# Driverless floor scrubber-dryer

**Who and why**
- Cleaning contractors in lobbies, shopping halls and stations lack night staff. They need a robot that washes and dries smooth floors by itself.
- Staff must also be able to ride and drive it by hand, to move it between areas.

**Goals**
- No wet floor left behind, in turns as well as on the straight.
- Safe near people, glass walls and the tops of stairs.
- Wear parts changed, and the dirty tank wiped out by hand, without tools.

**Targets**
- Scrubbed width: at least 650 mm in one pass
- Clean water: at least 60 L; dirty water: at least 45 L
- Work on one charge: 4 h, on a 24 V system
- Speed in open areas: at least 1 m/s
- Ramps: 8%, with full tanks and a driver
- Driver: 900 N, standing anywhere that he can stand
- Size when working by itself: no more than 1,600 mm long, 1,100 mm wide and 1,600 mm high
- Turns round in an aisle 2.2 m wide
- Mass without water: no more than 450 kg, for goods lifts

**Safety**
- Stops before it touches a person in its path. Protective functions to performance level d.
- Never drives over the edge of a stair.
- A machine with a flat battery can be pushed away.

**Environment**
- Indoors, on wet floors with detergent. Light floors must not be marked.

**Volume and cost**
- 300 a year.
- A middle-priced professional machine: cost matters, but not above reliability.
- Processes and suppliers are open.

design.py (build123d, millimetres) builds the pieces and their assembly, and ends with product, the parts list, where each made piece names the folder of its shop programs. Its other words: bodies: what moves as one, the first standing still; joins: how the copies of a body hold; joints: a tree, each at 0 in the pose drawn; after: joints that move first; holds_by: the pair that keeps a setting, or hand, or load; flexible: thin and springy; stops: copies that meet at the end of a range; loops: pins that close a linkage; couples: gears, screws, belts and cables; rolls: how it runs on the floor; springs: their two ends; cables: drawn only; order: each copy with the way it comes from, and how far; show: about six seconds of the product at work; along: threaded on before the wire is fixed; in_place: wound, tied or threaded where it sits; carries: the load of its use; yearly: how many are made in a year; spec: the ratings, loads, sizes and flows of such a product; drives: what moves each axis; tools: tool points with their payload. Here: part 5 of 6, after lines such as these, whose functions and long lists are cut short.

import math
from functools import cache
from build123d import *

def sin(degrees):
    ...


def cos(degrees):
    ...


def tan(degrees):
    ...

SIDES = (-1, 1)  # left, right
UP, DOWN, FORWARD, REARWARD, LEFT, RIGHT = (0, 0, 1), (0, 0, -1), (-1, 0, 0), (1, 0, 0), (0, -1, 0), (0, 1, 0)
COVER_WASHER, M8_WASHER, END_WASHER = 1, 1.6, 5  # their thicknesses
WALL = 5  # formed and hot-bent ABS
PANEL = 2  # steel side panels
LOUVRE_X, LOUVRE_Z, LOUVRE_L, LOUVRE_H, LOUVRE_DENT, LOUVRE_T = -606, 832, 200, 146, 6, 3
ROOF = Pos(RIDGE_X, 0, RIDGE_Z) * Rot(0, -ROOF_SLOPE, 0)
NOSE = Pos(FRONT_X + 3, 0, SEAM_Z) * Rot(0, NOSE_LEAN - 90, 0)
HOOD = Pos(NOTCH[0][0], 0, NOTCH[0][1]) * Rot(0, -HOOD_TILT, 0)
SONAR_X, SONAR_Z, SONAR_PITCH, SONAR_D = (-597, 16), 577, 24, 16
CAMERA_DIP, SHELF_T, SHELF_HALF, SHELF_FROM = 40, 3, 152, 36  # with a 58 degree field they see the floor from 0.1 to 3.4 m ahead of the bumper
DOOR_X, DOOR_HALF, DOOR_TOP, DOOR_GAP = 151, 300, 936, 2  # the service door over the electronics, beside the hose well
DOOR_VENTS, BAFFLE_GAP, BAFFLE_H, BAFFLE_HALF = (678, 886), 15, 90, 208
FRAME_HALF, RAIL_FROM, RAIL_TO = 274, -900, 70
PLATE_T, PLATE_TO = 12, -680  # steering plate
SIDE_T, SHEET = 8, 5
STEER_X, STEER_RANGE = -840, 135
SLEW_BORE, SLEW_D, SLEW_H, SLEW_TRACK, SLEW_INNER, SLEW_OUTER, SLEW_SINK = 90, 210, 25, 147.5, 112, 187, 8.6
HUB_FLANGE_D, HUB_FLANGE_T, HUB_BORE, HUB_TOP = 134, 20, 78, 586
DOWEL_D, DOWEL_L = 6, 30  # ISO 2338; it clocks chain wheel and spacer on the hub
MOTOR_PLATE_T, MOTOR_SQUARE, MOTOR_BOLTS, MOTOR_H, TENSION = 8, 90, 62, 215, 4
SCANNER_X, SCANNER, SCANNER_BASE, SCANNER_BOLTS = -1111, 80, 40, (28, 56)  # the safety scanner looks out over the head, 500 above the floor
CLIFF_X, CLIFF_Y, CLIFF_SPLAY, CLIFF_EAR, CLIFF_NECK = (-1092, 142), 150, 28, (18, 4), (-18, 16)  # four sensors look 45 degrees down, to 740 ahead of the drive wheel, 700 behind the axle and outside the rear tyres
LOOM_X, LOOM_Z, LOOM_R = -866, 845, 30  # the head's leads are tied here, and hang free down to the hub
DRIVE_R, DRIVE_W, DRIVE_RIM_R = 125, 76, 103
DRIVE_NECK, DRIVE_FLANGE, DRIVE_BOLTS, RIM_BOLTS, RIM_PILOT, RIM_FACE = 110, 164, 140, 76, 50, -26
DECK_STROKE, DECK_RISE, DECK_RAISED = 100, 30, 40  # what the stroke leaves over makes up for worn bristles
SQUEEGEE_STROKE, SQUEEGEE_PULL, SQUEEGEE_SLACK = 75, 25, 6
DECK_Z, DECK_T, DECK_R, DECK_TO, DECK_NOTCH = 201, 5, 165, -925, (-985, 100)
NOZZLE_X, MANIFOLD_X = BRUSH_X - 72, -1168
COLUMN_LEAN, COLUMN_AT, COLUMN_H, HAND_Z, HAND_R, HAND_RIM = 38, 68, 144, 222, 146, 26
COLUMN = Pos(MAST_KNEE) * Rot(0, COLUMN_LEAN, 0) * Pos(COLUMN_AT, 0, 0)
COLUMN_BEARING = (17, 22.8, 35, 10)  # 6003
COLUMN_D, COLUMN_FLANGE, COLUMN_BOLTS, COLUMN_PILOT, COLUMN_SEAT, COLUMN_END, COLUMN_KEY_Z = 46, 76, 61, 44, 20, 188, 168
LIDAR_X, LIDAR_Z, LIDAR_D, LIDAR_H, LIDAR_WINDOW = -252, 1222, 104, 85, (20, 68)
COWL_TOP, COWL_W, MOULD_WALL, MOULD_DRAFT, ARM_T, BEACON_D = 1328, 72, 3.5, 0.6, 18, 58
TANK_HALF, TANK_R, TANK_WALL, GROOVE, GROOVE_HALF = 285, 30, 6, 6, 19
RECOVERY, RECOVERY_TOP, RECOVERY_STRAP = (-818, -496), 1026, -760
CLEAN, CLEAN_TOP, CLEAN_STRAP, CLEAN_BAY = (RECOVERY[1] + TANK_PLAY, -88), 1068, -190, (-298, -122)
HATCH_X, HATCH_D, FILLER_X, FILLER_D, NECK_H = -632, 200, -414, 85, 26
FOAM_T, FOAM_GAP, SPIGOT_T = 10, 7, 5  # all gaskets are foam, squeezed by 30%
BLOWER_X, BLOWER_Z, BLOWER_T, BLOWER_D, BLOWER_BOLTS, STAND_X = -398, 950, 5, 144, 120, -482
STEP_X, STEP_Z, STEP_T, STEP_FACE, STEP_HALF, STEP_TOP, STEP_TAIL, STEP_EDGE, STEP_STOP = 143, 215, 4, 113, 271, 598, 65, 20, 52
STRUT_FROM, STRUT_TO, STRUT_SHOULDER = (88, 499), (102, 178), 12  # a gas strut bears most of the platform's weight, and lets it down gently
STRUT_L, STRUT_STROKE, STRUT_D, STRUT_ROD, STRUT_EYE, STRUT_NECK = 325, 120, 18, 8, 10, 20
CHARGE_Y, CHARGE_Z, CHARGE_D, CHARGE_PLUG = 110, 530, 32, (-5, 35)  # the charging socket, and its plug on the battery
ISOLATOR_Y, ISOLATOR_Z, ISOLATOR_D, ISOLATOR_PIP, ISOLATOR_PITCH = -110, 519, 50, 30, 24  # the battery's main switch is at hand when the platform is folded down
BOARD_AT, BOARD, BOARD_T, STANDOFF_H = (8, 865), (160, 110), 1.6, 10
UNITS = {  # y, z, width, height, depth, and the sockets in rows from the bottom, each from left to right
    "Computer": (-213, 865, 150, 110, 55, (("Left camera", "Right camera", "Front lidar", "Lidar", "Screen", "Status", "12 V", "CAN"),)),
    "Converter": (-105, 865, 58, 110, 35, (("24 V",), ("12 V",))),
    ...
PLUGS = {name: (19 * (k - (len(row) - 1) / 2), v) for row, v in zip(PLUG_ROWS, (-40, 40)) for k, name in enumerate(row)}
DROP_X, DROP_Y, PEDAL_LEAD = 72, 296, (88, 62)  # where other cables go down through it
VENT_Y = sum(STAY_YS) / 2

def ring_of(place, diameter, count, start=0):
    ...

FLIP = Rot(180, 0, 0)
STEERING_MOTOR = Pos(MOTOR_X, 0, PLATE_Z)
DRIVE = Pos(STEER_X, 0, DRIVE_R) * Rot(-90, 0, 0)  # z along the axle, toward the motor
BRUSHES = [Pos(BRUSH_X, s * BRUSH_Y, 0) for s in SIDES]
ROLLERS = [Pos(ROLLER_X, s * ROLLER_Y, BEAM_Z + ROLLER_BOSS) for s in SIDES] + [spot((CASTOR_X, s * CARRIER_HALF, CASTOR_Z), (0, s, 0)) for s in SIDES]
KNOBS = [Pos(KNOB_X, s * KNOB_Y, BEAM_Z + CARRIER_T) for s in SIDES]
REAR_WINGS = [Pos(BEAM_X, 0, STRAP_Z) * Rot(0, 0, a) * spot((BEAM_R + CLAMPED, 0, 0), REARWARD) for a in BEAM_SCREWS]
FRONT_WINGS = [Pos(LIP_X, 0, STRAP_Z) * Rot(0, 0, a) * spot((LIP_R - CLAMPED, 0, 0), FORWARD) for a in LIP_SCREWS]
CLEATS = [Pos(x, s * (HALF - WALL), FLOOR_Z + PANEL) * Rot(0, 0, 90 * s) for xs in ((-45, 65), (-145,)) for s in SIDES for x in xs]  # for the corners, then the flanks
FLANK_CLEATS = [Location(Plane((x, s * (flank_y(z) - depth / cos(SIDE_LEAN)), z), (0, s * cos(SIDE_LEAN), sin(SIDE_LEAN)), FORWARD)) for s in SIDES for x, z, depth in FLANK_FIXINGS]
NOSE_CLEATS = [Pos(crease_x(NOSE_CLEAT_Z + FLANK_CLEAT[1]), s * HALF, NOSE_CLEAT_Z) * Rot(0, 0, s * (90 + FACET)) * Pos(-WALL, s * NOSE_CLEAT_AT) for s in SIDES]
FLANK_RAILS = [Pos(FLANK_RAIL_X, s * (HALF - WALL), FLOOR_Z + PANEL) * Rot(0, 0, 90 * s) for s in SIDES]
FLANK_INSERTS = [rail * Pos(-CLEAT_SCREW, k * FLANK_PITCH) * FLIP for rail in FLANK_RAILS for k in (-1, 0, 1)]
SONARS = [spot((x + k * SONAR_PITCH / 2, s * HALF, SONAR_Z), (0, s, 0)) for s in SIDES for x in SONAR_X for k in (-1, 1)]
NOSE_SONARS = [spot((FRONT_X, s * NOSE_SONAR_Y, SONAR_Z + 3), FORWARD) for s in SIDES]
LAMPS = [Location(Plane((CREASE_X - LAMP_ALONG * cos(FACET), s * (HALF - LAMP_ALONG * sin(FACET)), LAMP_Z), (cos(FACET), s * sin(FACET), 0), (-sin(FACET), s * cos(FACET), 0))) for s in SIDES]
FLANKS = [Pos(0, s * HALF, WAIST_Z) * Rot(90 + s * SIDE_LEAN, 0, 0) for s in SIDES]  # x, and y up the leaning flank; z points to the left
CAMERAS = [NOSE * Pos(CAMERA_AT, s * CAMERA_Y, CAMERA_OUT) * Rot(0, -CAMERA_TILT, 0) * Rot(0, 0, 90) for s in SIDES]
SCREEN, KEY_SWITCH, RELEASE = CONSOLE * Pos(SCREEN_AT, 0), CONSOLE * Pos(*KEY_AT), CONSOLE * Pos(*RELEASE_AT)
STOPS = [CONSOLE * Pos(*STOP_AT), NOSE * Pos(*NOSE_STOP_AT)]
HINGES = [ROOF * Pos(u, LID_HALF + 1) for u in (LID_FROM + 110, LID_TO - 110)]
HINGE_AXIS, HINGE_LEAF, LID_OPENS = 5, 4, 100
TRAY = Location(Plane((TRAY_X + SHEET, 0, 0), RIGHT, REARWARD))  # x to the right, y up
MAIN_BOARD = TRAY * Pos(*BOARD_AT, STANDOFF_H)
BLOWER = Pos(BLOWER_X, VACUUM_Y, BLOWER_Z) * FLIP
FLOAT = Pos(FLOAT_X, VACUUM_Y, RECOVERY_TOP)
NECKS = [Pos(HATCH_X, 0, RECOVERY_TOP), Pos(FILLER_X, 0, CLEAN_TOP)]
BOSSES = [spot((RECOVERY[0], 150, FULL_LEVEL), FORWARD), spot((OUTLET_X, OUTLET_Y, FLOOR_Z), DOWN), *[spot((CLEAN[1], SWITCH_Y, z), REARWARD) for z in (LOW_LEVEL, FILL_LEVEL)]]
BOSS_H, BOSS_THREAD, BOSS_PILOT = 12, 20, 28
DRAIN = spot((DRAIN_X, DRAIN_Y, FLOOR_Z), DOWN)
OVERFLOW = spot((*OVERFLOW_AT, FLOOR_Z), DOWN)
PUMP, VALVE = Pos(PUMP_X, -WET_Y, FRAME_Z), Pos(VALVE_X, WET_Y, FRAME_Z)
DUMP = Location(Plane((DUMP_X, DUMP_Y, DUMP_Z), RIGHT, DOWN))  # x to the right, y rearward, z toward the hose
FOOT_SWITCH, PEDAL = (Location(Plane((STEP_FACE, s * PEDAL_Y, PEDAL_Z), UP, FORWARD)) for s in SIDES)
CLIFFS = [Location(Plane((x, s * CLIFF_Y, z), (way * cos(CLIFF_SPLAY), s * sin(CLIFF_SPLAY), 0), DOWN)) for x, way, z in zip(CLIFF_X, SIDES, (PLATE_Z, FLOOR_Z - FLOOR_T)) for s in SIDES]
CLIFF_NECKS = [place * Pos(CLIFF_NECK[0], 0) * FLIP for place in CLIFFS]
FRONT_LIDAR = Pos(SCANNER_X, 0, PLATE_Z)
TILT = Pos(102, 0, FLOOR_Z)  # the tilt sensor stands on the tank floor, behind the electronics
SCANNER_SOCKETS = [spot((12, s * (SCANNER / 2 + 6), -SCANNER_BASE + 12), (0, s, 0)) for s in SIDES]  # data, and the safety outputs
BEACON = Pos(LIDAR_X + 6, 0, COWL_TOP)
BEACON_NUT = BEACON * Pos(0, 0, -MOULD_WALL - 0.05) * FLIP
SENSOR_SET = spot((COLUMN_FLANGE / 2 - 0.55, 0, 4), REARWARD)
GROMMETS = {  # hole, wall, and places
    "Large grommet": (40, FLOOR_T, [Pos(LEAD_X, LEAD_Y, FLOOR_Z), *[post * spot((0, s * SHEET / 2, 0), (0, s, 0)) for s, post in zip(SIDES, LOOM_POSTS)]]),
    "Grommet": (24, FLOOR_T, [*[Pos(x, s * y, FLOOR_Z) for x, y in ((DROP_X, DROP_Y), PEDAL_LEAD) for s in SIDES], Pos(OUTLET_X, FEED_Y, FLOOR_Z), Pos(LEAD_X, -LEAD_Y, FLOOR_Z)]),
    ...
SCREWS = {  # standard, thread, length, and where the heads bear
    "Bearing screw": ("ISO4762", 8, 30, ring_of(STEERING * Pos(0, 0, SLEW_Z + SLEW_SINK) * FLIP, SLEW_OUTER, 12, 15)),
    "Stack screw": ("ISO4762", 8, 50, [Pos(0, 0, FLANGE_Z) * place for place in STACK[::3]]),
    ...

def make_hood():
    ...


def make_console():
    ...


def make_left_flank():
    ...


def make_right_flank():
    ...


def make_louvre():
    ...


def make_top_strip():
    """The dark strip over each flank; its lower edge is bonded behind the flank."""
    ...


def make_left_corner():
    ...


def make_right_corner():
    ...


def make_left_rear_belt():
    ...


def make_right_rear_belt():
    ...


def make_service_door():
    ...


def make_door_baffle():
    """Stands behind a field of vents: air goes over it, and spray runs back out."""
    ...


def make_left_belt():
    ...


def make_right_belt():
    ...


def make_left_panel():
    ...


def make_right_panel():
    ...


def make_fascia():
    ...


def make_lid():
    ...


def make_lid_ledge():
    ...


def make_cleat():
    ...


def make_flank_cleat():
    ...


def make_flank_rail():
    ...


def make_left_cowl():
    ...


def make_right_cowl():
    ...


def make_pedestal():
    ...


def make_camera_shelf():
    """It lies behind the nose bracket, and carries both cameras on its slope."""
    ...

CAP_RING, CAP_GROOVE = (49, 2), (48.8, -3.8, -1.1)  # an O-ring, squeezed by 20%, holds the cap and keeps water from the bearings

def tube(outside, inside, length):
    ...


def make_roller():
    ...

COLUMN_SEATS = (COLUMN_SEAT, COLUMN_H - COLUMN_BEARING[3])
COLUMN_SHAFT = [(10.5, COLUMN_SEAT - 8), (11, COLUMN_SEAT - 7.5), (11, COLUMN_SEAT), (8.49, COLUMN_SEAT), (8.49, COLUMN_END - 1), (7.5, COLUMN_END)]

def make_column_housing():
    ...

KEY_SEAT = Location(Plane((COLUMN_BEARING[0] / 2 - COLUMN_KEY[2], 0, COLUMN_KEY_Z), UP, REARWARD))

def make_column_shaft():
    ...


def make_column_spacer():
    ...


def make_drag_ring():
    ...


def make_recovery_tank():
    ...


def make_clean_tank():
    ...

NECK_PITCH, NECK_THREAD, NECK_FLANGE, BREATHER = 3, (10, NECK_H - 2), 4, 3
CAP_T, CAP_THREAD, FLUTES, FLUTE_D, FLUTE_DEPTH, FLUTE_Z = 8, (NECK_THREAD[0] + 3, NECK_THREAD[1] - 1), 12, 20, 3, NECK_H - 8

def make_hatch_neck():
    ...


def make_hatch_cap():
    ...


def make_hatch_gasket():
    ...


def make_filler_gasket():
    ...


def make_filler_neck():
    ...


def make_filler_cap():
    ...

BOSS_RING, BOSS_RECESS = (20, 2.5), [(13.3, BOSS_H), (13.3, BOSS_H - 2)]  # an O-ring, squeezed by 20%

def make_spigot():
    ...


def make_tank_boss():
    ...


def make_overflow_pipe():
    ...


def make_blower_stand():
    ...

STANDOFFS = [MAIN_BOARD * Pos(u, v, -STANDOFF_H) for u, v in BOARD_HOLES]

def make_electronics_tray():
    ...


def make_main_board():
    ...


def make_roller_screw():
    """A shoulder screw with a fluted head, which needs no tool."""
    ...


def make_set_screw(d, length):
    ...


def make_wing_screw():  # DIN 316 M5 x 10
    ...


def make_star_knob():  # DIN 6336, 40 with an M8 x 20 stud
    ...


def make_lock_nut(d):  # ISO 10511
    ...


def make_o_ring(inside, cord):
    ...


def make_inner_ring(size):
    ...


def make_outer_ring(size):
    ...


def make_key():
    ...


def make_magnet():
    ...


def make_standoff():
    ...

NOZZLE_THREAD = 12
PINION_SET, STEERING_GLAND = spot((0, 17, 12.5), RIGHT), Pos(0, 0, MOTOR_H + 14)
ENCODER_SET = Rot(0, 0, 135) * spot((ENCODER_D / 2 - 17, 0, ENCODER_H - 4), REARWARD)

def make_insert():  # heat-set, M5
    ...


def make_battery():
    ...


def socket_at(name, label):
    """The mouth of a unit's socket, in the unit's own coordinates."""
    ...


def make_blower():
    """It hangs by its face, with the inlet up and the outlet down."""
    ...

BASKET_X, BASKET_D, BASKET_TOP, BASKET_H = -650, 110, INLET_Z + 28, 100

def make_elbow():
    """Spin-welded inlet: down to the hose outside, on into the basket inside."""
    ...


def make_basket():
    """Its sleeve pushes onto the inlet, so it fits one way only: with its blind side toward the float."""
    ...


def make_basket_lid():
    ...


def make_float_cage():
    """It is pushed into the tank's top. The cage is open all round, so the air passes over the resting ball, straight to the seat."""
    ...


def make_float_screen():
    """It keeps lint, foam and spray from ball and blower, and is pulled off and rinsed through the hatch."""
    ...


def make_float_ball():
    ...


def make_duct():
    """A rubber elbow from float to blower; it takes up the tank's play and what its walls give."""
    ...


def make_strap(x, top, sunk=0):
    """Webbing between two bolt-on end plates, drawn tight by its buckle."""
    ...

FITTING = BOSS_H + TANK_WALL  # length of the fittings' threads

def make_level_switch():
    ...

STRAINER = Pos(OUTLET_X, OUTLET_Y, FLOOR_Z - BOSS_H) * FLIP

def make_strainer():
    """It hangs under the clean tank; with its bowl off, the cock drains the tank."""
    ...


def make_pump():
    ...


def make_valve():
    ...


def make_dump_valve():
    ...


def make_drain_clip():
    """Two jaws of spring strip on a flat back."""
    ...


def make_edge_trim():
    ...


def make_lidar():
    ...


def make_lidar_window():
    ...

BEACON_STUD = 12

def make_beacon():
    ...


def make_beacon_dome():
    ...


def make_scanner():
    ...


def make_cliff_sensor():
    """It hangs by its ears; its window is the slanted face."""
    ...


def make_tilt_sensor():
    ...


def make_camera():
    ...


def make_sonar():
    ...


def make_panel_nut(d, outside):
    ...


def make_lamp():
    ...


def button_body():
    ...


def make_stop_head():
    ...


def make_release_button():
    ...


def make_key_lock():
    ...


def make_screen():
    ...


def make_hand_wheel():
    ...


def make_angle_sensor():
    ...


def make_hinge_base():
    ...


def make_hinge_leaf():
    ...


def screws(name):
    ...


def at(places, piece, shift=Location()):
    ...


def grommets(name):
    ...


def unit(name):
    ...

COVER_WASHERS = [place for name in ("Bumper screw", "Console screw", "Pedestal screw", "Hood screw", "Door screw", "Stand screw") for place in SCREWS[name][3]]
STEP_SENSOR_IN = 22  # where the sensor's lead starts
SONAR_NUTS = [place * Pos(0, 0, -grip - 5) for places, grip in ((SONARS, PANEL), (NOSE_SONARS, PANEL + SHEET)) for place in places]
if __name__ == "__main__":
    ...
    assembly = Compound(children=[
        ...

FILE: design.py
        *at(ROLLERS, make_roller(), Pos(0, 0, 0.5)),  # Roller
        *at(ROLLERS, make_roller_screw()),  # Roller pivot
        *at(KNOBS, make_star_knob()),  # Star knob
        *at(REAR_WINGS + FRONT_WINGS, make_wing_screw()),  # Wing screw
        COLUMN * make_column_housing(),  # Column housing-1
        COLUMN * make_column_shaft(),  # Column shaft-1
        COLUMN * Pos(0, 0, COLUMN_SEAT + COLUMN_BEARING[3]) * make_column_spacer(),  # Column spacer-1
        *at([COLUMN * Pos(0, 0, z) for z in COLUMN_SEATS], make_inner_ring(COLUMN_BEARING)),  # Column bearing inner
        *at([COLUMN * Pos(0, 0, z) for z in COLUMN_SEATS], make_outer_ring(COLUMN_BEARING)),  # Column bearing outer
        COLUMN * KEY_SEAT * make_key(),  # Column key-1
        COLUMN * Pos(0, 0, COLUMN_SHAFT[0][1]) * make_magnet(),  # Sensor magnet-1
        COLUMN * make_angle_sensor(),  # Angle sensor-1
        COLUMN * Pos(0, 0, COLUMN_H) * make_drag_ring(),  # Drag ring-1
        COLUMN * make_hand_wheel(),  # Hand wheel-1
        COLUMN * SENSOR_SET * make_set_screw(4, 20),  # Sensor screw-1
        Pos() * make_pedestal(),  # Pedestal-1
        Pos() * make_left_cowl(),  # Left cowl-1
        Pos() * make_right_cowl(),  # Right cowl-1
        Pos(LIDAR_X, 0, LIDAR_Z) * make_lidar(),  # Lidar-1
        Pos(LIDAR_X, 0, LIDAR_Z) * make_lidar_window(),  # Lidar window-1
        BEACON * make_beacon(),  # Beacon-1
        BEACON * make_beacon_dome(),  # Beacon dome-1
        BEACON_NUT * make_lock_nut(6),  # Beacon nut-1
        SCREEN * make_screen(),  # Touchscreen-1
        *at(STOPS, button_body()),  # Stop button
        *at(STOPS, make_stop_head()),  # Stop head
        KEY_SWITCH * button_body(),  # Key switch-1
        KEY_SWITCH * make_key_lock(),  # Key-1
        RELEASE * make_release_button(),  # Release button-1
        *at([*STOPS, KEY_SWITCH, RELEASE], make_panel_nut(22, 29), Pos(0, 0, -WALL - 5)),  # Button nut
        *at(CAMERAS, make_camera()),  # Camera
        NOSE * make_camera_shelf(),  # Camera shelf-1
        FRONT_LIDAR * make_scanner(),  # Front lidar-1
        *at(CLIFFS, make_cliff_sensor()),  # Cliff sensor
        TILT * make_tilt_sensor(),  # Tilt sensor-1
        *at(SONARS + NOSE_SONARS, make_sonar()),  # Sonar
        *at(SONAR_NUTS, make_panel_nut(SONAR_D, 22)),  # Sonar nut
        *at(LAMPS, make_lamp()),  # Lamp
        HOOD * make_hood(),  # Hood-1
        Pos() * make_console(),  # Console-1
        Pos() * make_left_flank(),  # Left flank-1
        Pos() * make_right_flank(),  # Right flank-1
        *at([FLANKS[0] * Pos(0, 0, -LOUVRE_DENT - WALL - LOUVRE_T), FLANKS[1] * Pos(0, 0, LOUVRE_DENT + WALL)], make_louvre()),  # Louvre
        *at([FLANKS[0] * Pos(0, 0, -2 * WALL), FLANKS[1] * Pos(0, 0, WALL)], make_top_strip()),  # Top strip
        Pos() * make_left_corner(),  # Left corner-1
        Pos() * make_right_corner(),  # Right corner-1
        Pos() * make_left_rear_belt(),  # Left rear belt-1
        Pos() * make_right_rear_belt(),  # Right rear belt-1
        Pos() * make_service_door(),  # Service door-1
        *at([Pos(DOOR_X, VENT_Y, z) for z in DOOR_VENTS], make_door_baffle()),  # Door baffle
        Pos() * make_left_belt(),  # Left belt-1
        Pos() * make_right_belt(),  # Right belt-1
        Pos() * make_left_panel(),  # Left panel-1
        Pos() * make_right_panel(),  # Right panel-1
        *at(CLEATS, make_cleat()),  # Cleat
        *at(FLANK_CLEATS + NOSE_CLEATS, make_flank_cleat()),  # Flank cleat
        *at(FLANK_RAILS, make_flank_rail()),  # Flank rail
        *at(FLANK_INSERTS, make_insert()),  # Flank insert
        NOSE * make_fascia(),  # Fascia-1
        ROOF * make_lid(),  # Lid-1
        ROOF * Pos(0, 0, -WALL) * make_lid_ledge(),  # Lid ledge-1
        *at(HINGES, make_hinge_base()),  # Hinge base
        *at(HINGES, make_hinge_leaf()),  # Hinge leaf
        *at(SCREWS["Hinge screw"][3], make_lock_nut(4), Pos(0, 0, -HINGE_LEAF - WALL) * FLIP),  # Hinge nut
        Pos() * make_recovery_tank(),  # Recovery tank-1
        Pos() * make_clean_tank(),  # Clean tank-1
        Pos() * make_strap(RECOVERY_STRAP, RECOVERY_TOP),  # Recovery strap-1
        Pos() * make_strap(CLEAN_STRAP, CLEAN_TOP, GROOVE),  # Clean strap-1
        NECKS[0] * make_hatch_neck(),  # Hatch neck-1
        NECKS[0] * make_hatch_cap(),  # Hatch cap-1
        NECKS[0] * Pos(0, 0, NECK_H + FOAM_GAP - FOAM_T) * make_hatch_gasket(),  # Hatch gasket-1
        Pos() * make_basket(),  # Basket-1

        Pos(BASKET_X, 0, BASKET_TOP) * make_basket_lid(),  # Basket lid-1
        NECKS[1] * make_filler_neck(),  # Filler neck-1
        NECKS[1] * make_filler_cap(),  # Filler cap-1
        NECKS[1] * Pos(0, 0, NECK_H + FOAM_GAP - FOAM_T) * make_filler_gasket(),  # Filler gasket-1
        DRAIN * make_spigot(),  # Spigot-1
        *at(BOSSES, make_tank_boss()),  # Tank boss
        *at(BOSSES[::2], make_level_switch(), Pos(0, 0, BOSS_H)),  # Level switch
        BOSSES[3] * Pos(0, 0, BOSS_H) * make_level_switch(),  # Full switch-1
        OVERFLOW * make_overflow_pipe(),  # Overflow pipe-1
        *at(BOSSES, make_o_ring(*BOSS_RING), Pos(0, 0, BOSS_H - 1)),  # Boss ring
        STRAINER * make_strainer(),  # Strainer-1
        Pos() * make_elbow(),  # Inlet elbow-1
        FLOAT * make_float_cage(),  # Float cage-1
        FLOAT * make_float_ball(),  # Float ball-1
        FLOAT * make_float_screen(),  # Float screen-1
        Pos() * make_blower_stand(),  # Blower stand-1
        Pos() * make_duct(),  # Air duct-1
        BLOWER * make_blower(),  # Blower-1
        PUMP * make_pump(),  # Pump-1
        VALVE * make_valve(),  # Water valve-1
        DUMP * make_dump_valve(),  # Dump valve-1
        DUMP * make_drain_clip(),  # Drain clip-1
        Pos() * make_edge_trim(),  # Edge trim-1
        Pos() * make_battery(),  # Battery-1
        Pos() * make_electronics_tray(),  # Electronics tray-1
        MAIN_BOARD * make_main_board(),  # Main board-1
        *at(STANDOFFS, make_standoff()),  # Standoff
        *grommets("Large grommet"),  # Large grommet
        *grommets("Grommet"),  # Grommet
        *grommets("Hose grommet"),  # Hose grommet
        *grommets("Deck grommet"),  # Deck grommet
        *grommets("Float grommet"),  # Float grommet
        *grommets("Nose grommet"),  # Nose grommet
        *grommets("Mast grommet"),  # Mast grommet
        *grommets("Cheek grommet"),  # Cheek grommet
        *at(COVER_WASHERS, tube(15, 5.3, COVER_WASHER), Pos(0, 0, -COVER_WASHER)),  # Cover washer
        unit("Computer"),  # Computer-1
        unit("Steering drive"),  # Steering drive-1
        unit("Converter"),  # Converter-1
        unit("Safety relay"),  # Safety relay-1
        unit("Brush controller"),  # Brush controller-1
        unit("Traction controller"),  # Traction controller-1
        unit("Contactor"),  # Contactor-1
        unit("Fuse block"),  # Fuse block-1
        *screws("Bearing screw"),  # Bearing screw
        *screws("Stack screw"),  # Stack screw
        *screws("Fork screw"),  # Fork screw
        *screws("Motor screw"),  # Motor screw
        *screws("Tension screw"),  # Tension screw
        *screws("Reader screw"),  # Reader screw
        *screws("Scanner screw"),  # Scanner screw
        *screws("Cliff screw"),  # Cliff screw
        *screws("Tilt screw"),  # Tilt screw
        *screws("Guard screw"),  # Guard screw
        *screws("Drive screw"),  # Drive screw
        *screws("Rim screw"),  # Rim screw
        *screws("Gearbox screw"),  # Gearbox screw
        *screws("Camber clamp"),  # Camber clamp
        *screws("Camber screw"),  # Camber screw
        *screws("Hub screw"),  # Hub screw
        *screws("Bumper screw"),  # Bumper screw
        *screws("Shroud screw"),  # Shroud screw
        *screws("Manifold screw"),  # Manifold screw
        *screws("Wheel bolt"),  # Wheel bolt
        *screws("Battery screw"),  # Battery screw
        *screws("Wall screw"),  # Wall screw
        *screws("Pedal screw"),  # Pedal screw
        *screws("Dump screw"),  # Dump screw
        *screws("Well screw"),  # Well screw
        *screws("Pump screw"),  # Pump screw
        *screws("Strap screw"),  # Strap screw
        *screws("Blower screw"),  # Blower screw
        *screws("Stand screw"),  # Stand screw
        *screws("Tray screw"),  # Tray screw
        *screws("Unit screw"),  # Unit screw
        *screws("Board screw"),  # Board screw
        *screws("Stay screw"),  # Stay screw
        *screws("Console screw"),  # Console screw
        *screws("Door screw"),  # Door screw
        *screws("Screen screw"),  # Screen screw
        *screws("Column screw"),  # Column screw
        *screws("Hand wheel screw"),  # Hand wheel screw
        *screws("Lidar screw"),  # Lidar screw
        *screws("Pedestal screw"),  # Pedestal screw
        *screws("Hood screw"),  # Hood screw
        *screws("Camera screw"),  # Camera screw
        *screws("Shelf screw"),  # Shelf screw
        *screws("Panel screw"),  # Panel screw
        *screws("Lamp screw"),  # Lamp screw
        *screws("Cleat screw"),  # Cleat screw
        *screws("Flank screw"),  # Flank screw
        *screws("Hinge screw"),  # Hinge screw
    ])


# The product

GREEN, GREY, PALE, DARK, BLACK = "#8cc814 plastic", "#8e9094 plastic", "#c9cbcc plastic", "#3c3e42 plastic", "#17181a plastic"
GREY_COAT, FRAME_COAT = "#8e9094 paint", "#2b2c2f paint"
STEEL, STAINLESS, ALLOY, ACETAL = "mild steel S235", "stainless steel 304", "aluminium 6061-T6", "acetal (POM)"
PITCH = {3: 0.5, 4: 0.7, 5: 0.8, 6: 1, 8: 1.25, 10: 1.5, 12: 1.75, 16: 1, 18: 1, 20: 1.5, 22: 1.5, 32: 1.5, 50: 1.5}


def copies(name, *numbers):
    """Names of copies: the first so many, or those of a list."""
    return [f"{name}-{k}" for k in (numbers[0] if not isinstance(numbers[0], int) else range(1, numbers[0] + 1))]


def one(*names):
    return [f"{name}-1" for name in names]


def xyz(place):
    return [round(v, 3) for v in place.position]


def axis_of(place):
    return [round(v, 5) for v in (place * Pos(0, 0, 1)).position - place.position]


def made(material, finish, *names):
    return {name: {"folder": name.lower().replace(" ", "_"), "material": material, "finish": finish} for name in names}


def sold(name, material, finish, grams, threads=()):
    return {"bought": name, "material": material, "finish": finish, "grams": grams, **({"threads": list(threads)} if threads else {})}


def thread(male, d, z0, z1, place=Location(), pitch=None):
    return [{"male": male, "d": d, "pitch": pitch or PITCH[d], "from": xyz(place * Pos(0, 0, z0)), "to": xyz(place * Pos(0, 0, z1))}]


def tapped(name, home, grip, count=None):
    """The threads that a set of screws finds in a bought unit, behind what they grip."""
    _, d, length, places = SCREWS[name]
    return [t for place in places[:count] for t in thread(False, d, -grip, -length - 2, home.inverse() * place)]


def joined(how, first, *others):
    return [[other, first, how] for other in others]


def hinge(name, on, place, axis, **more):
    return {"name": name, "type": "hinge", "on": on, "moves": more.pop("moves", name), "at": xyz(place), "axis": list(axis), **more}


def put(names, way, travel):
    return {"put": names, "from": list(way), "travel": travel}


def along(name, places, travel, numbers=None, turn=Location()):
    """Steps that bring copies in along their own axes; those of one direction go together."""
    steps = {}
    for k in numbers or range(1, len(places) + 1):
        steps.setdefault(tuple(axis_of(places[k - 1] * turn)), []).append(f"{name}-{k}")
    return [put(names, way, travel) for way, names in steps.items()]


def screw_in(name, numbers=None):
    return along(name, SCREWS[name][3], SCREWS[name][2] + 2, numbers)


def group(name, first, *steps):
    return {"group": name, "steps": [{"put": first}, *steps]}


def washers(name):
    """The cover washers of a set of screws, then the screws."""
    return [*along("Cover washer", COVER_WASHERS, 5, [k + 1 for k, place in enumerate(COVER_WASHERS) if any(place is own for own in SCREWS[name][3])]), *screw_in(name)]


def push_in(name):
    return along(name, GROMMETS[name][2], GROMMETS[name][1] + 5)


def screws_of(name, numbers=None):
    return copies(name, numbers or len(SCREWS[name][3]))


OUTWARD = (LEFT, RIGHT)
HANDS = ("left", "right")
UP_COLUMN, DOWN_COLUMN = axis_of(COLUMN), axis_of(COLUMN * FLIP)
LINK_BODIES = {"deck frame": (1, 2), "left deck link": (3,), "right deck link": (4,), "lower squeegee frame": (5, 6), "upper squeegee frame": (7, 8)}  # and their links
LINK_TIES = {"deck frame": copies("Link tube", 2), "lower squeegee frame": ["Link web-1"], "upper squeegee frame": ["Link web-2"]}
FORK_ENDS = [2 * k + (2 if k < 4 else 1) for k in range(8)]  # which pivot of each link stands in the fork
FREE_ENDS = [2 * k + (1 if k < 4 else 2) for k in range(8)]
ROLLER_NAMES = [f"{hand} {kind}" for kind in ("wall roller", "support wheel") for hand in HANDS]
SLEW = "bolted crossed roller bearing 90 x 210 x 25, static 76.8 kN"
STEERING_GEAR = "servo gear motor 24 V 200 W with encoder, planetary 50:1, taper roller output bearings for 3 kN at 30 mm"
TRACTION = "brushless wheel gear motor 24 V 800 W, planetary 30:1, with encoder and 24 V spring brake, whose hand release latches and has a switch"
BRUSH_GEAR = "right-angle gear motor 24 V 400 W, 14:1"
ACTUATORS = {lift: f"self-locking lead-screw actuator 24 V, 1500 N, 12 mm/s, stroke {stroke}, {eye} eye, end switches and feedback" for lift, stroke, eye in (("Deck", DECK_STROKE, "plain"), ("Squeegee", SQUEEGEE_STROKE, "slotted"))}
BRUSH, TORQUE_HINGE = "disc brush 355 mm for a magnetic hub", "friction hinge 50 x 52, 1.5 N m, with stop"
LIDAR, FLASHER, STOP_BUTTON, KEY_LOCK = "3D lidar 12 V 8 W", "LED beacon with sounder 24 V 2 W", "mushroom stop button 22 mm, twist release, 2 NC", "key switch 22 mm, 24 V 3 A"
FLOAT_VALVE = "ball float shut-off in an open cage, with a 38 mm elbow"
MAIN_SWITCH = "rotary battery isolator switch 48 V 300 A, M50, lockable off"
GAS_STRUT = f"gas spring {STRUT_ROD}/{STRUT_D}, 250 N, stroke {STRUT_STROKE}, {STRUT_L} between 10 mm eyes, oil-damped both ways to 50 mm/s"
BASKET = "debris basket 110 mm with a 38 mm sleeve and a snap-on lid"
UNIT_NAMES = {
    "Computer": ("fanless computer 12 V 40 W with inertial sensor and modem", 1400),
    "Steering drive": ("servo drive 24 V, 12 A, 25 A peak, CAN", 350),
    "Converter": ("isolated DC converter 24 V to 12 V, 120 W", 300),
    "Safety relay": ("safety controller 24 V, PL d, sixteen two-channel inputs, speed monitor, two outputs with contactor monitoring, status link with watchdog", 400),
    "Brush controller": ("three-channel motor controller 24 V, 3 x 40 A, CAN", 900),
    "Traction controller": ("brushless traction controller 24 V, 45 A, 90 A peak, CAN, with brake output and encoder repeater", 900),
    "Contactor": ("twin main contactor 24 V 200 A, two poles in series, with mirror contacts", 950),
    "Fuse block": ("fuse block 32 V with minus bar, 200 A main fuse, 30 A key relay and seven branch fuses", 750),
}



def cable(d, *way, finish="black rubber"):
    """A run through corners that are rounded to three diameters. A body's name holds for the corners after it; after None they hang free."""
    body, corners = "frame", []
    for item in way:
        if item is None or isinstance(item, str):
            body = item
        else:
            corners.append((body, item.position if isinstance(item, Location) else Vector(item)))
    legs = [(b - a).normalized() for (_, a), (_, b) in zip(corners, corners[1:])]
    through = [(*corners[0], legs[0])]
    for (body, point), a, b in zip(corners[1:], legs, legs[1:]):
        lead = max(3.05 * d * tan(a.get_angle(b) / 2), 1)
        through += [(body, point - a * lead, a), (body, point + b * lead, b)] if body else []
    through.append((*corners[-1], legs[-1]))
    return {"d": d, "finish": finish, "through": [[body, [round(v, 2) for v in point], [round(v, 4) for v in leg]] for body, point, leg in through]}


def lead_out(place, length):
    return [place, place * Pos(0, 0, length)]


def lead_in(place, length):
    return lead_out(place, length)[::-1]


def plug(name, socket, x):
    """From a socket of a unit, or of the main board, rearward to x."""
    mouth = MAIN_BOARD * Pos(*PLUGS[socket], BOARD_T) if name == "Main board" else TRAY * Pos(*UNITS[name][:2]) * socket_at(name, socket)
    return lead_out(mouth, x - mouth.position.X)


def jumper(d, a, b, x):
    return cable(d, *plug(*a, x), *plug(*b, x)[::-1])


def lane(source, x, y, z, to):
    """From a socket to a lane beside the tanks, and forward along it."""
    return [*plug(*source, x), (x, y, z), (to, y, z)]


def under(angle, z):
    return (STEER_X + HUB_LANE * cos(angle), HUB_LANE * sin(angle), z)


def down_hub(source, x, y, z, angle):
    """On from a lane through a loom post, then up in a free bow and down to the hub, beside the suction hose. The bow is longer than full lock needs."""
    s = math.copysign(1, y)
    u, v = LOOM_X + LOOM_LANE - abs(y), s * (LOOM_RISE + z - LOOM_Z)
    return [*lane(source, x, y, z, u + 40), (u, y - s * 40, z), (u, v, z), None, (u, v, LOOM_TOP), under(angle, LOOM_TOP), "fork", under(angle, HUB_TOP)]


def to_nose(source, x, y, z):
    """On from a lane, round the outside of the loom post."""
    return [*lane(source, x, y, z, NOSE_LANE), (LOOM_X - 65, math.copysign(FRAME_HALF - 12, y), z)]


def to_platform(source, x, place):
    """Down through the floor, and in a loose loop round the platform's hinge."""
    drop = (PEDAL_LEAD[0], math.copysign(PEDAL_LEAD[1], place.position.Y))
    return [*plug(*source, x), (x, drop[1], 690), (*drop, 655), (*drop, 300), None, (*drop, 170), (103, place.position.Y, 170), "platform", place * Pos(-55, 0, 10)]


def up_from_battery(start, slack, stud):
    """In a loop that lies over the battery, and up through the floor."""
    x, y, z = start.position.X - slack, stud.position.Y, start.position.Z
    return [*lead_out(start, slack), (x, y, z), (stud.position.X, y, z), stud]


def to_cliff(k, length):
    return lead_in(CLIFF_NECKS[k] * Pos(0, 0, CLIFF_NECK[1]), length)


def to_scanner(k):
    """Down through the steering plate, into a socket of the scanner."""
    s, way = SIDES[k], GROMMETS["Nose grommet"][2][k].position
    return [(-1030, s * 162, 665), (way.X, way.Y, 610), *lead_in(FRONT_LIDAR * SCANNER_SOCKETS[k], abs(way.Y) - SCANNER / 2 - 6)]


def sonar_bus(k, x):
    s, tails = SIDES[k], [place * Pos(0, 0, -28) * FLIP for place in SONARS[4 * k:4 * k + 4]][::-1]
    ins, outs = ([lead_out(Pos(0, 0, up) * tail, 14 + up / 2) for tail in tails] for up in (3, -3))
    drop = (DROP_X, s * (DROP_Y + 4))
    return [cable(4, *plug("Main board", ("Left sonars", "Right sonars")[k], x), (x, drop[1], 690), (*drop, 655), (*drop, SONAR_Z + 3), *ins[0][::-1]), *[cable(4, *a, *b[::-1]) for a, b in zip(outs, ins[1:])],
            cable(4, *outs[-1], (RAIL_FROM, s * (FRAME_HALF + 8), 595), (-1045, s * 180, 595), *lead_in(NOSE_SONARS[k] * Pos(0, 0, -28) * FLIP, 55))]


HUB_LANE, NOSE_LANE, LOOM_LANE, LOOM_RISE, LOOM_TOP = 31, STEER_X + 10, 307, 200, 950
LEAD_SLACK = 110  # the rear wall can be drawn back with its leads on
MAIN, FUSES, SAFETY, WHEEL_DRIVE, BRUSH_DRIVE, SERVO = "Main board", "Fuse block", "Safety relay", "Traction controller", "Brush controller", "Steering drive"
HOSE, TUBING = "#1c1d1f rubber", "#b9c4c8 rubber"
PUMP_TAILS, VALVE_TAILS = [PUMP * Pos(48, s * 18, 94) for s in SIDES], [VALVE * Pos(s * 25, 0, 50) for s in SIDES]
MANIFOLD_TAILS = [Pos(MANIFOLD_X, y, DECK_Z + 38) for y in (-24, 0, 24)]
SWITCH_TAILS = [place * Pos(0, 0, -47) * FLIP for place in (*STOPS, KEY_SWITCH, RELEASE)]

product = {
    "name": "Autonomous floor scrubber",
    "yearly": 300,
    "pieces": {
        **made(STEEL, FRAME_COAT, "Rail", "Cross tube", "Rear tube", "Post", "Steering plate", "Tank floor", "Tank stop", "Side plate", "Front wall", "Battery tray", "Axle tube"),
        **made(STEEL, FRAME_COAT, "Stop post", "Loom post", "Step pin", "Step boss", "Mast", "Nose bracket", "Rear wall", "Stay", "Left guard", "Right guard"),
        **made("structural steel S355", FRAME_COAT, "Stub axle", "Platform", "Fork top", "Drive cheek", "Free cheek"),
        **made(STEEL, FRAME_COAT, "Brace", "Fork lug", "Ram boss", "Deck", "Tower", "Bumper band", "Carrier", "Carrier side", "Castor lug"),
        **made(STEEL, FRAME_COAT, "Link", "Link tube", "Link web", "Camber lug", "Camber bridge", "Flank post", "Nose lug", "Bulkhead", "Hose well"),
        **made(STEEL, "zinc steel", "Wheel spacer", "Steering hub", "Fork spacer", "Motor plate", "Shroud cleat", "Cleat", "Flank cleat", "Column spacer", "Camera shelf", "Blower stand", "End washer"),
        **made("steel C45", "zinc steel", "Chain wheel"),
        **made(STEEL, GREY_COAT, "Left panel", "Right panel"),
        **made(STAINLESS, "stainless steel", "Beam top", "Beam wall", "Beam lip", "Rear strap", "Front strap", "Suction port", "Beam boss", "Beam end", "Deck spring", "Spring cup"),
        **made(STAINLESS, "stainless steel", "Column shaft"),  # not magnetic, for the sake of the angle sensor
        **made(ALLOY, "aluminium", "Drive rim", "Brush hub", "Column housing"),
        **made("aluminium 5052-H32", "aluminium", "Electronics tray"),
        **made("aluminium A356", "aluminium", "Wheel centre"),
        **made("rubber NBR", "#77787a rubber", "Rear tyre", "Drive tyre"),
        **made("rubber NR", "#8a2f2a rubber", "Rear blade", "Front blade"),
        **made("rubber EPDM", "black rubber", "Mat"),
        **made("foam", "black foam", "Hatch gasket", "Filler gasket"),  # closed-cell EPDM
        **made("felt", "grey felt", "Drag ring"),
        **made(ACETAL, PALE, "Hub cap", "Hub collar", "Deck plunger", "Roller"),
        **made("ABS", GREEN, "Hood", "Console", "Louvre"),
        **made("ABS", GREY, "Left flank", "Right flank", "Left corner", "Right corner", "Shroud"),
        **made("ABS", BLACK, "Top strip", "Left rear belt", "Right rear belt", "Left belt", "Right belt", "Fascia"),
        **made("ABS", DARK, "Lid", "Lid ledge", "Service door", "Door baffle", "Flank rail"),
        **made("LDPE", "#a9abad plastic", "Bumper"),
        **made("ASA", PALE, "Pedestal", "Left cowl", "Right cowl"),
        **made("HDPE", DARK, "Recovery tank", "Clean tank", "Spigot", "Tank boss", "Overflow pipe"),
        **{f"{kind} {part}": {**made("HDPE", DARK, f"{kind} {part}")[f"{kind} {part}"], "threads": thread(part == "neck", d, *span, pitch=NECK_PITCH)} for kind, d in (("Hatch", HATCH_D), ("Filler", FILLER_D)) for part, span in (("neck", NECK_THREAD), ("cap", CAP_THREAD))},
        **made("FR4", "green plastic", "Main board"),
        **made(STEEL, FRAME_COAT, "Strut lug", "Panel lug", "Panel stop", "Rim post"),
        **{name: {"bought": f"{standard} M{d}x{length}"} for name, (standard, d, length, _) in SCREWS.items()},
        **{name: sold(f"shoulder screw 10 x {length}, M8, ISO 7379, stainless A2", STAINLESS, "stainless steel", grams, thread(True, 8, -2.8, -13)) for name, length, grams in (("Link pivot", 10, 20.4), ("Ram pivot", 20, 26.6), ("Strut pivot", STRUT_SHOULDER, 21.6))},
        "Platform pivot": sold("shoulder screw 10 x 16, M8, ISO 7379, class 12.9, zinc flake coated", "steel", "zinc steel", 24, thread(True, 8, -2.8, -13)),
        "Roller pivot": sold("shoulder screw 10 x 20, M8, with a fluted head 28 x 10, stainless A2", STAINLESS, "stainless steel", 60, thread(True, 8, -2.8, -13)),
        **{name: sold(title, "aluminium", "dark grey paint", grams) for name, (title, grams) in UNIT_NAMES.items()},
        "Wheel washer": sold("large or penny washer ISO7093 M10, 30 x 2.5, zinc steel", "mild steel", "zinc steel", 12),
        "Cover washer": sold("large or penny washer ISO7093 M5, 15 x 1, zinc steel", "mild steel", "zinc steel", 1.2),
        **{name: sold(f"rubber grommet for a {hole} mm hole, {wall} mm panel", "rubber NBR", "black rubber", round(hole * (wall + 7) / 90)) for name, (hole, wall, _) in GROMMETS.items()},
        "Tension washer": {"bought": "ISO7089 M8"},
        "Camber washer": {"bought": "ISO7089 M8"},
        "Camber nut": {"bought": "ISO4032 M8"},
        "Nozzle nut": {"bought": "ISO4035 M12"},
        "Catch nut": {"bought": "ISO7040 M6"},
        "Cap ring": {"bought": "ORING {}x{}".format(*CAP_RING)},
        "Boss ring": {"bought": "ORING {}x{}".format(*BOSS_RING)},
        "Sensor screw": {"bought": "ISO4026 M4x20"},
        "Platform washer": {"bought": "ISO7089 M10"},
        "Wheel bearing inner": {"bought": "BEARING 6205"},
        "Wheel bearing outer": {"bought": "BEARING 6205"},
        "Column bearing inner": {"bought": "BEARING 6003"},
        "Column bearing outer": {"bought": "BEARING 6003"},
        "Pinion screw": {"bought": "ISO4026 M6x8"},
        "Encoder screw": {"bought": "ISO4026 M5x8"},
        "Hinge nut": {"bought": "ISO10511 M4"},
        "Beacon nut": {"bought": "ISO7040 M6"},
        "Pin clip": {"bought": "DIN6799 8"},
        "Sensor magnet": sold("sensor magnet 6 x 3, magnetised across", "neodymium", "nickel", 0.6),
        "Hub dowel": {"bought": f"ISO2338 {DOWEL_D}x{DOWEL_L}"},
        "Flank insert": {"bought": "INSERT M5x5"},
        "Column key": sold("parallel key DIN6885 A 5 x 5 x 25, steel C45", "steel C45", "steel", 4.7),
        "Link bush": sold("flanged acetal bush 10 x 12 x 9", ACETAL, "dark grey plastic", 0.7),
        "Rod bush": sold("oiled bronze sleeve 10 x 12 x 20", "bronze", "bronze", 4.6),
        "Clevis pin": sold("grooved clevis pin 10 x 38", "steel", "zinc steel", 28),
        "Wing screw": sold("wing screw M5 x 10, DIN 316, stainless", STAINLESS, "stainless steel", 7.4, thread(True, 5, -10, 0)),
        "Star knob": sold("star knob 40, M8x20 stud, DIN 6336", "PA6-GF30", "black plastic", 30, thread(True, 8, 0, -20)),
        "Standoff": sold("brass board pillar M3 x 10", "brass", "brass", 2.2, thread(True, 3, -0.75, -6) + thread(False, 3, STANDOFF_H, 3)),
        "Gas strut": sold(GAS_STRUT, "steel", "black paint", 140),
        "Strut rod": sold(GAS_STRUT, "steel", "chrome", 85),
        "Catch magnet": sold("pot magnet 25 mm on M6 stud, 80 N", "steel", "zinc steel", 85, thread(True, 6, 0, -10)),
        "Brush magnet": sold("pot magnet 20 mm on M6 stud, 40 N", "steel", "nickel", 16, thread(True, 6, 0, -10)),
        "Charging socket": sold("charging socket 30 V 60 A, M32, with cap", "PA6", BLACK, 110, thread(True, CHARGE_D, 0, -40)),
        "Socket nut": sold("fixing ring M32 x 1.5", "PA6", BLACK, 3, thread(False, CHARGE_D, 0, 5)),
        "Isolator": sold(MAIN_SWITCH, "PA6 and copper", BLACK, 260, thread(True, ISOLATOR_D, 0, -38)),
        "Isolator knob": sold(MAIN_SWITCH, "PA6", "red plastic", 20),
        "Isolator nut": sold("fixing ring M50 x 1.5", "PA6", BLACK, 6, thread(False, ISOLATOR_D, 0, 5)),
        "Pedal": sold("Hall-effect throttle pedal 5 V, two opposed channels", "PA6", "black plastic", 300, tapped("Pedal screw", PEDAL, STEP_T, 2)),
        "Foot switch": sold("operator presence foot switch 24 V, two channels", "PA6", "black plastic", 220, tapped("Pedal screw", PEDAL, STEP_T, 2)),
        "Platform sensor": sold("inductive safety sensor M12, 24 V, range 4 mm, two channels", "brass", "nickel", 35, thread(True, 12, 0, -STEP_SENSOR_IN, pitch=1)),
        "Sensor nut": sold("fixing ring M12 x 1", "PA6", BLACK, 1, thread(False, 12, 0, 5, pitch=1)),
        "Cliff sensor": sold("time-of-flight floor sensor 24 V, 45 degree window, range 0.2 to 1.5 m, 10 ms, two channels", "PBT-GF30", BLACK, 35),
        "Tilt sensor": sold("gyro-compensated tilt sensor 24 V, PL d, two channels, with a second gland that passes on another sensor's lead", "PBT-GF30", BLACK, 150),
        "Safety edge": sold("pressure-sensitive safety edge 30 x 24, 980 long, self-adhesive, 24 V", "rubber EPDM", "black rubber", 420),
        "Slew outer": sold(SLEW, "bearing steel", "ground steel", 3041),
        "Slew inner": sold(SLEW, "bearing steel", "ground steel", 1859, [t for place in ring_of(Location(), SLEW_INNER, 12, 15) for t in thread(False, 8, 0, SLEW_H, place)]),
        "Chain": sold("roller chain 06B-1, simplex, 76 pitches", "steel", "steel", 296),
        "Pinion": sold("sprocket 06B-1, 15 teeth, bore 20, keyway 6", "steel C45", "steel", 141, thread(False, 6, 0, -7, PINION_SET)),
        "Steering motor": sold(STEERING_GEAR, "steel and aluminium", "black paint", 4900, tapped("Motor screw", STEERING_MOTOR, MOTOR_PLATE_T)),
        "Steering shaft": sold(STEERING_GEAR, "steel", "steel", 380),
        "Encoder ring": sold("absolute magnetic ring encoder 5 V, bore 90", "aluminium", "aluminium", 260, thread(False, 5, 0, -8, ENCODER_SET)),
        "Encoder reader": sold("reading head for a magnetic ring, 5 V", "aluminium", "black plastic", 45),
        "Traction motor": sold(TRACTION, "steel and aluminium", "black paint", 10500),
        "Traction brake": sold(TRACTION, "steel", "dark grey paint", 1500),
        "Brake lever": sold(TRACTION, "steel", "red paint", 190),
        "Traction flange": sold(TRACTION, "steel", "steel", 1900, tapped("Rim screw", DRIVE, DRIVE_W / 2 + RIM_FACE)),
        **{f"{lift} actuator": sold(title, "aluminium and zinc", "aluminium", 720) for lift, title in ACTUATORS.items()},
        **{f"{lift} rod": sold(title, "stainless steel", "chrome", 250) for lift, title in ACTUATORS.items()},
        "Brush motor": sold(BRUSH_GEAR, "steel and aluminium", "black paint", 7200, tapped("Gearbox screw", BRUSHES[0] * Pos(0, 0, DECK_Z), DECK_T, 4)),
        "Brush shaft": sold(BRUSH_GEAR, "steel", "steel", 330, thread(False, 8, 16, 38)),
        "Brush plate": sold(BRUSH, "PP", "#77787a plastic", 1500),
        "Brush ring": sold(BRUSH, "stainless steel 430", "stainless steel", 80),
        "Bristles": sold(BRUSH, "PP bristle", "#4a4b4e plastic", 700),
        "Nozzle": sold("bulkhead hose fitting M12, 8 mm tail", "brass", "brass", 23, thread(True, 12, 0, -NOZZLE_THREAD)),
        "Manifold": sold("three-way water manifold, 8 mm tails", "PP", BLACK, 35),
        "Hose cuff": sold("hose cuff 38 mm", "rubber EPDM", "black rubber", 45),
        "Swivel cuff": sold("swivel hose cuff 38 mm", "rubber EPDM", "black rubber", 50),  # the hose turns in it with the head; that joint is not listed
        "Hose clip": sold("worm-drive hose clip 40 to 60, DIN 3017", STAINLESS, "stainless steel", 22),
        "Angle sensor": sold("magnetic angle sensor 5 V, two channels, 35 mm spigot", "PA6", BLACK, 45),
        "Hand wheel": sold("steering wheel 320 mm, bore 17, keyed", "polyurethane on steel", BLACK, 1100),
        "Lidar": sold(LIDAR, "aluminium", "#d5d7d6 paint", 760, tapped("Lidar screw", Pos(LIDAR_X, 0, LIDAR_Z), MOULD_WALL)),
        "Lidar window": sold(LIDAR, "PC", "#1d7a62 plastic", 70),
        "Beacon": sold(FLASHER, "ABS", "#3f9a3a plastic", 55, thread(True, 6, 0, -BEACON_STUD)),
        "Beacon dome": sold(FLASHER, "PC", "white plastic", 40),
        "Touchscreen": sold("touchscreen 10 inch, 12 V 8 W", "glass and aluminium", BLACK, 900, tapped("Screen screw", SCREEN, WALL)),
        "Stop button": sold(STOP_BUTTON, "PA6", "yellow plastic", 42, thread(True, 22, 0, -16)),
        "Stop head": sold(STOP_BUTTON, "PA6", "red plastic", 14),
        "Key switch": sold(KEY_LOCK, "PA6", BLACK, 45, thread(True, 22, 0, -16)),
        "Key": sold(KEY_LOCK, "brass", "chrome", 14),
        "Release button": sold("flush push button 22 mm, spring return, 2 NO, 24 V", "PA6", "blue plastic", 40, thread(True, 22, 0, -16)),
        "Button nut": sold("fixing ring M22 x 1.5", "PA6", "grey plastic", 2, thread(False, 22, 0, 5)),
        "Camera": sold("depth camera 5 V 3 W, USB", "aluminium", BLACK, 130, tapped("Shelf screw", CAMERAS[0], SHELF_T, 2)),
        "Front lidar": sold("safety laser scanner 24 V 4 W, PL d, protective field to 3 m, 70 ms, two safety outputs and data for navigation", "aluminium and PC", BLACK, 670, tapped("Scanner screw", FRONT_LIDAR, PLATE_T)),
        "Sonar": sold("ultrasonic probe M16, 24 V, on a bus lead", "PBT-GF30", BLACK, 14, thread(True, 16, 0, -28)),
        "Sonar nut": sold("fixing ring M16 x 1", "PA6", BLACK, 1, thread(False, 16, 0, 5)),
        "Lamp": sold("LED strip lamp 24 V 2 W, with two M4 inserts", "PC", "white plastic", 60, tapped("Lamp screw", LAMPS[0], PANEL, 2)),
        "Hinge base": sold(TORQUE_HINGE, "zinc", "black paint", 36),
        "Hinge leaf": sold(TORQUE_HINGE, "zinc", "black paint", 30),
        "Basket": sold(BASKET, "PP", BLACK, 100),
        "Basket lid": sold(BASKET, "PP", BLACK, 22),
        "Level switch": sold("reed level switch M20, 24 V", "PP", "white plastic", 25, thread(True, 20, 0, -FITTING)),
        "Full switch": sold("reed level switch M20, 24 V, with a 4.7 kohm coding resistor", "PP", "white plastic", 25, thread(True, 20, 0, -FITTING)),
        "Strainer": sold("cock and strainer M20, 10 mm tail", "PP", "blue plastic", 80, thread(True, 20, 0, -FITTING)),
        "Inlet elbow": sold("spin-weld tank elbow 38 mm", "HDPE", BLACK, 77),
        "Float cage": sold(FLOAT_VALVE, "PP", "white plastic", 130),
        "Float ball": sold(FLOAT_VALVE, "PP", "white plastic", 35),
        "Float screen": sold("push-on float screen 100 mm, stainless mesh 0.3 mm in a PP frame", "PP", "white plastic", 85),
        "Air duct": sold("rubber elbow hose 38 mm", "rubber EPDM", "black rubber", 165),
        **{f"{kind} strap": sold(f"lashing strap 25 mm, {length} m, with cam buckle and bolt-on end plates", "polyester webbing", "black fabric", 130) for kind, length in (("Recovery", 1.4), ("Clean", 1.5))},
        "Blower": sold("vacuum blower 24 V 500 W, 17 kPa, ducted exhaust", "steel and aluminium", "zinc steel", 2300, tapped("Blower screw", BLOWER, BLOWER_T)),
        "Pump": sold("diaphragm pump 24 V 30 W, 3 L/min", "PP and steel", BLACK, 650),
        "Water valve": sold("water solenoid valve 24 V 6 W, 10 mm tails", "PA6", BLACK, 180),
        "Dump valve": sold("hand ball valve, 38 mm tail", "PVC", BLACK, 210),
        "Drain clip": {**sold("open spring tool clip 50 mm, strip 0.8 x 24", "stainless spring steel 301", "stainless steel", 26), "flexible": True},
        "Edge trim": sold("self-adhesive edge trim 8 x 5 for 2 mm sheet, 300 long", "PVC", BLACK, 12),
        "Battery": sold("lithium iron phosphate pack 25.6 V 240 Ah with protection board, thermistors, plug and charging inlet", "steel", "#33363b paint", 60000, tapped("Battery screw", Location(), SHEET)),
    },
    "bodies": {
        "frame": one("Tank floor"),
        **{f"{hand} wheel": [f"{name}-{k + 1}" for name in ("Wheel centre", "Rear tyre", "Hub cap", "Cap ring")] + copies("Wheel bearing outer", (2 * k + 1, 2 * k + 2)) for k, hand in enumerate(HANDS)},
        "fork": [*one("Fork top", "Drive cheek", "Free cheek", "Ram boss", "Slew inner", "Steering hub", "Chain wheel", "Fork spacer", "Hub dowel", "Hub collar", "Encoder ring", "Encoder screw", "Traction motor", "Traction brake", "Clevis pin", "Pin clip", "Ram pivot"),
                 *copies("Brace", 2), *copies("Fork lug", 2), *copies("Cheek grommet", 3), *copies("Link pivot", FORK_ENDS), *screws_of("Stack screw"), *screws_of("Fork screw"), *screws_of("Drive screw")],
        "pinion": one("Pinion", "Pinion screw", "Steering shaft"),
        "drive wheel": [*one("Drive rim", "Drive tyre", "Traction flange"), *screws_of("Rim screw")],
        "brake lever": one("Brake lever"),
        **{name: [*copies("Link", links), *copies("Link bush", [2 * k - j for k in links for j in (1, 0)]), *LINK_TIES.get(name, [])] for name, links in LINK_BODIES.items()},
        "deck": [*one("Deck", "Shroud", "Bumper", "Manifold", "Spring cup", "Bumper band", "Safety edge", "Deck grommet"),
                 *[c for name in ("Tower", "Shroud cleat", "Brush motor", "Nozzle", "Nozzle nut") for c in copies(name, 2)], *copies("Cover washer", 6), *copies("Link pivot", FREE_ENDS[:4]),
                 *[c for name in ("Gearbox screw", "Bumper screw", "Shroud screw", "Manifold screw") for c in screws_of(name)]],
        **{f"{hand} brush": [f"{name}-{k + 1}" for name in ("Brush shaft", "Brush hub", "End washer", "Hub screw", "Brush plate", "Brush ring", "Bristles")] + copies("Brush magnet", range(3 * k + 1, 3 * k + 4)) for k, hand in enumerate(HANDS)},
        "squeegee": [*one("Carrier", "Beam top", "Beam wall", "Beam lip", "Rear blade", "Front blade", "Rear strap", "Front strap", "Suction port", "Hose cuff"), "Ram boss-2", "Ram pivot-2", *copies("Link pivot", FREE_ENDS[4:]),
                     *[c for name in ("Carrier side", "Castor lug", "Beam end", "Star knob") for c in copies(name, 2)], *copies("Beam boss", 4), *copies("Roller pivot", 4), *copies("Wing screw", 12),
                     *one("Camber bridge", "Camber screw"), *copies("Camber lug", 2), *copies("Camber clamp", 2), *copies("Camber nut", 3), *copies("Camber washer", 4)],
        "deck plunger": ["Clevis pin-2", "Pin clip-2", *one("Deck plunger", "Deck spring")],
        "squeegee bush": one("Rod bush"),
        **{name.lower(): one(name) for name in ("Deck actuator", "Deck rod", "Squeegee actuator", "Squeegee rod", "Float ball")},
        **{name: [f"Roller-{k + 1}"] for k, name in enumerate(ROLLER_NAMES)},
        "hand wheel": ["End washer-3", *one("Hand wheel", "Hand wheel screw", "Column shaft", "Column spacer", "Column key", "Sensor magnet"), *copies("Column bearing inner", 2)],
        "platform": [*one("Platform", "Mat", "Pedal", "Foot switch", "Strut lug"), "Strut pivot-2", *screws_of("Pedal screw")],
        **{name.lower(): one(name) for name in ("Gas strut", "Strut rod")},
        "lid": ["Lid-1", *copies("Hinge leaf", 2), *screws_of("Hinge screw", range(1, 5)), *copies("Hinge nut", 4)],
    },
    "joins": [
        # MIG welds
        *[join for k in (1, 2) for join in joined("weld", f"Rail-{k}", *copies("Cross tube", 3), *one("Rear tube", "Steering plate", "Tank floor"), f"Side plate-{k}", f"Loom post-{k}")],
        *[join for k in (1, 2) for join in joined("weld", f"Side plate-{k}", *one("Front wall", "Battery tray", "Axle tube"), f"Stub axle-{k}", f"Step pin-{k}", f"Step boss-{k}", f"Panel lug-{k}", f"Panel stop-{k}")],
        *[join for k in (1, 2) for join in joined("weld", f"Post-{k}", *one("Tank floor", "Mast"))],
        *joined("weld", "Tank floor-1", *copies("Tank stop", 2), *copies("Flank post", 4), *copies("Rim post", 4), "Bulkhead-1"),
        *joined("weld", "Nose bracket-1", *copies("Nose lug", 2)),
        *joined("weld", "Steering plate-1", *copies("Stop post", 2), "Nose bracket-1"),
        *joined("weld", "Fork top-1", *one("Drive cheek", "Free cheek"), *copies("Fork lug", 2)),
        *[join for cheek_name in one("Drive cheek", "Free cheek") for join in joined("weld", cheek_name, *copies("Brace", 2))],
        *joined("weld", "Free cheek-1", "Ram boss-1"),
        *joined("weld", "Deck-1", *copies("Tower", 2), *one("Bumper band", "Spring cup")),  # the cup with 309L wire
        *[join for name, ties in LINK_TIES.items() for link in copies("Link", LINK_BODIES[name]) for join in joined("weld", link, *ties)],
        *joined("weld", "Carrier-1", *copies("Camber lug", 2), *copies("Castor lug", 2)),
        *joined("weld", "Camber bridge-1", *copies("Carrier side", 2)),
        *joined("weld", "Carrier side-1", "Ram boss-2"),
        *joined("weld", "Side plate-2", "Ram boss-3"),
        *joined("weld", "Platform-1", "Strut lug-1"),
        # TIG welds
        *joined("weld", "Beam top-1", *one("Beam wall", "Beam lip", "Suction port"), *copies("Beam boss", 4), *copies("Beam end", 2)),
        # Spin welds; the standpipe is welded with hot air
        *joined("weld", "Recovery tank-1", *one("Hatch neck", "Inlet elbow", "Tank boss", "Spigot")),
        *joined("weld", "Clean tank-1", "Filler neck-1", "Overflow pipe-1", *copies("Tank boss", (2, 3, 4))),
        # Bonded with methacrylate; the mat with two-part polyurethane; edge trim, safety edge and felt are self-adhesive
        *[join for k, hand in enumerate(("Left", "Right")) for join in joined("glue", f"{hand} flank-1", f"Louvre-{k + 1}", f"Top strip-{k + 1}", f"{hand} belt-1", f"Flank rail-{k + 1}", f"Cleat-{k + 5}", *copies("Flank cleat", (2 * k + 2, k + 5)))],
        *[[f"Flank cleat-{2 * k + 1}", f"Top strip-{k + 1}", "glue"] for k in (0, 1)],
        *[join for k, hand in enumerate(("Left", "Right")) for join in joined("glue", f"{hand} corner-1", f"{hand} rear belt-1", *copies("Cleat", (2 * k + 1, 2 * k + 2)))],

        *joined("glue", "Left cowl-1", *one("Right cowl", "Pedestal")),
        *joined("glue", "Right cowl-1", "Pedestal-1"),
        *joined("glue", "Shroud-1", *copies("Shroud cleat", 2)),
        *joined("glue", "Service door-1", *copies("Door baffle", 2)),
        *[[a, b, "glue"] for a, b in (one("Mat", "Platform"), one("Lid ledge", "Hood"), one("Edge trim", "Left panel"), one("Sensor magnet", "Column shaft"), one("Safety edge", "Bumper band"), one("Drag ring", "Column housing"))],
        # The tyres are vulcanised onto their blasted and primed rims
        *[[tread, rim, "overmould"] for tread, rim in zip([*copies("Rear tyre", 2), "Drive tyre-1"], [*copies("Wheel centre", 2), "Drive rim-1"])],
        # Press fits; the inserts go in hot
        *[[f"Flank insert-{k + 1}", f"Flank rail-{k // 3 + 1}", "press"] for k in range(6)],
        *joined("press", "Steering hub-1", *one("Hub dowel", "Hub collar")),
        *[[a, b, "press"] for a, b in (one("Float cage", "Float grommet"), one("Float screen", "Float cage"), one("Basket", "Inlet elbow"), one("Air duct", "Float cage"), one("Air duct", "Blower"))],
        *[[f"Link bush-{k + 1}", f"Link-{k // 2 + 1}", "press"] for k in range(16)],
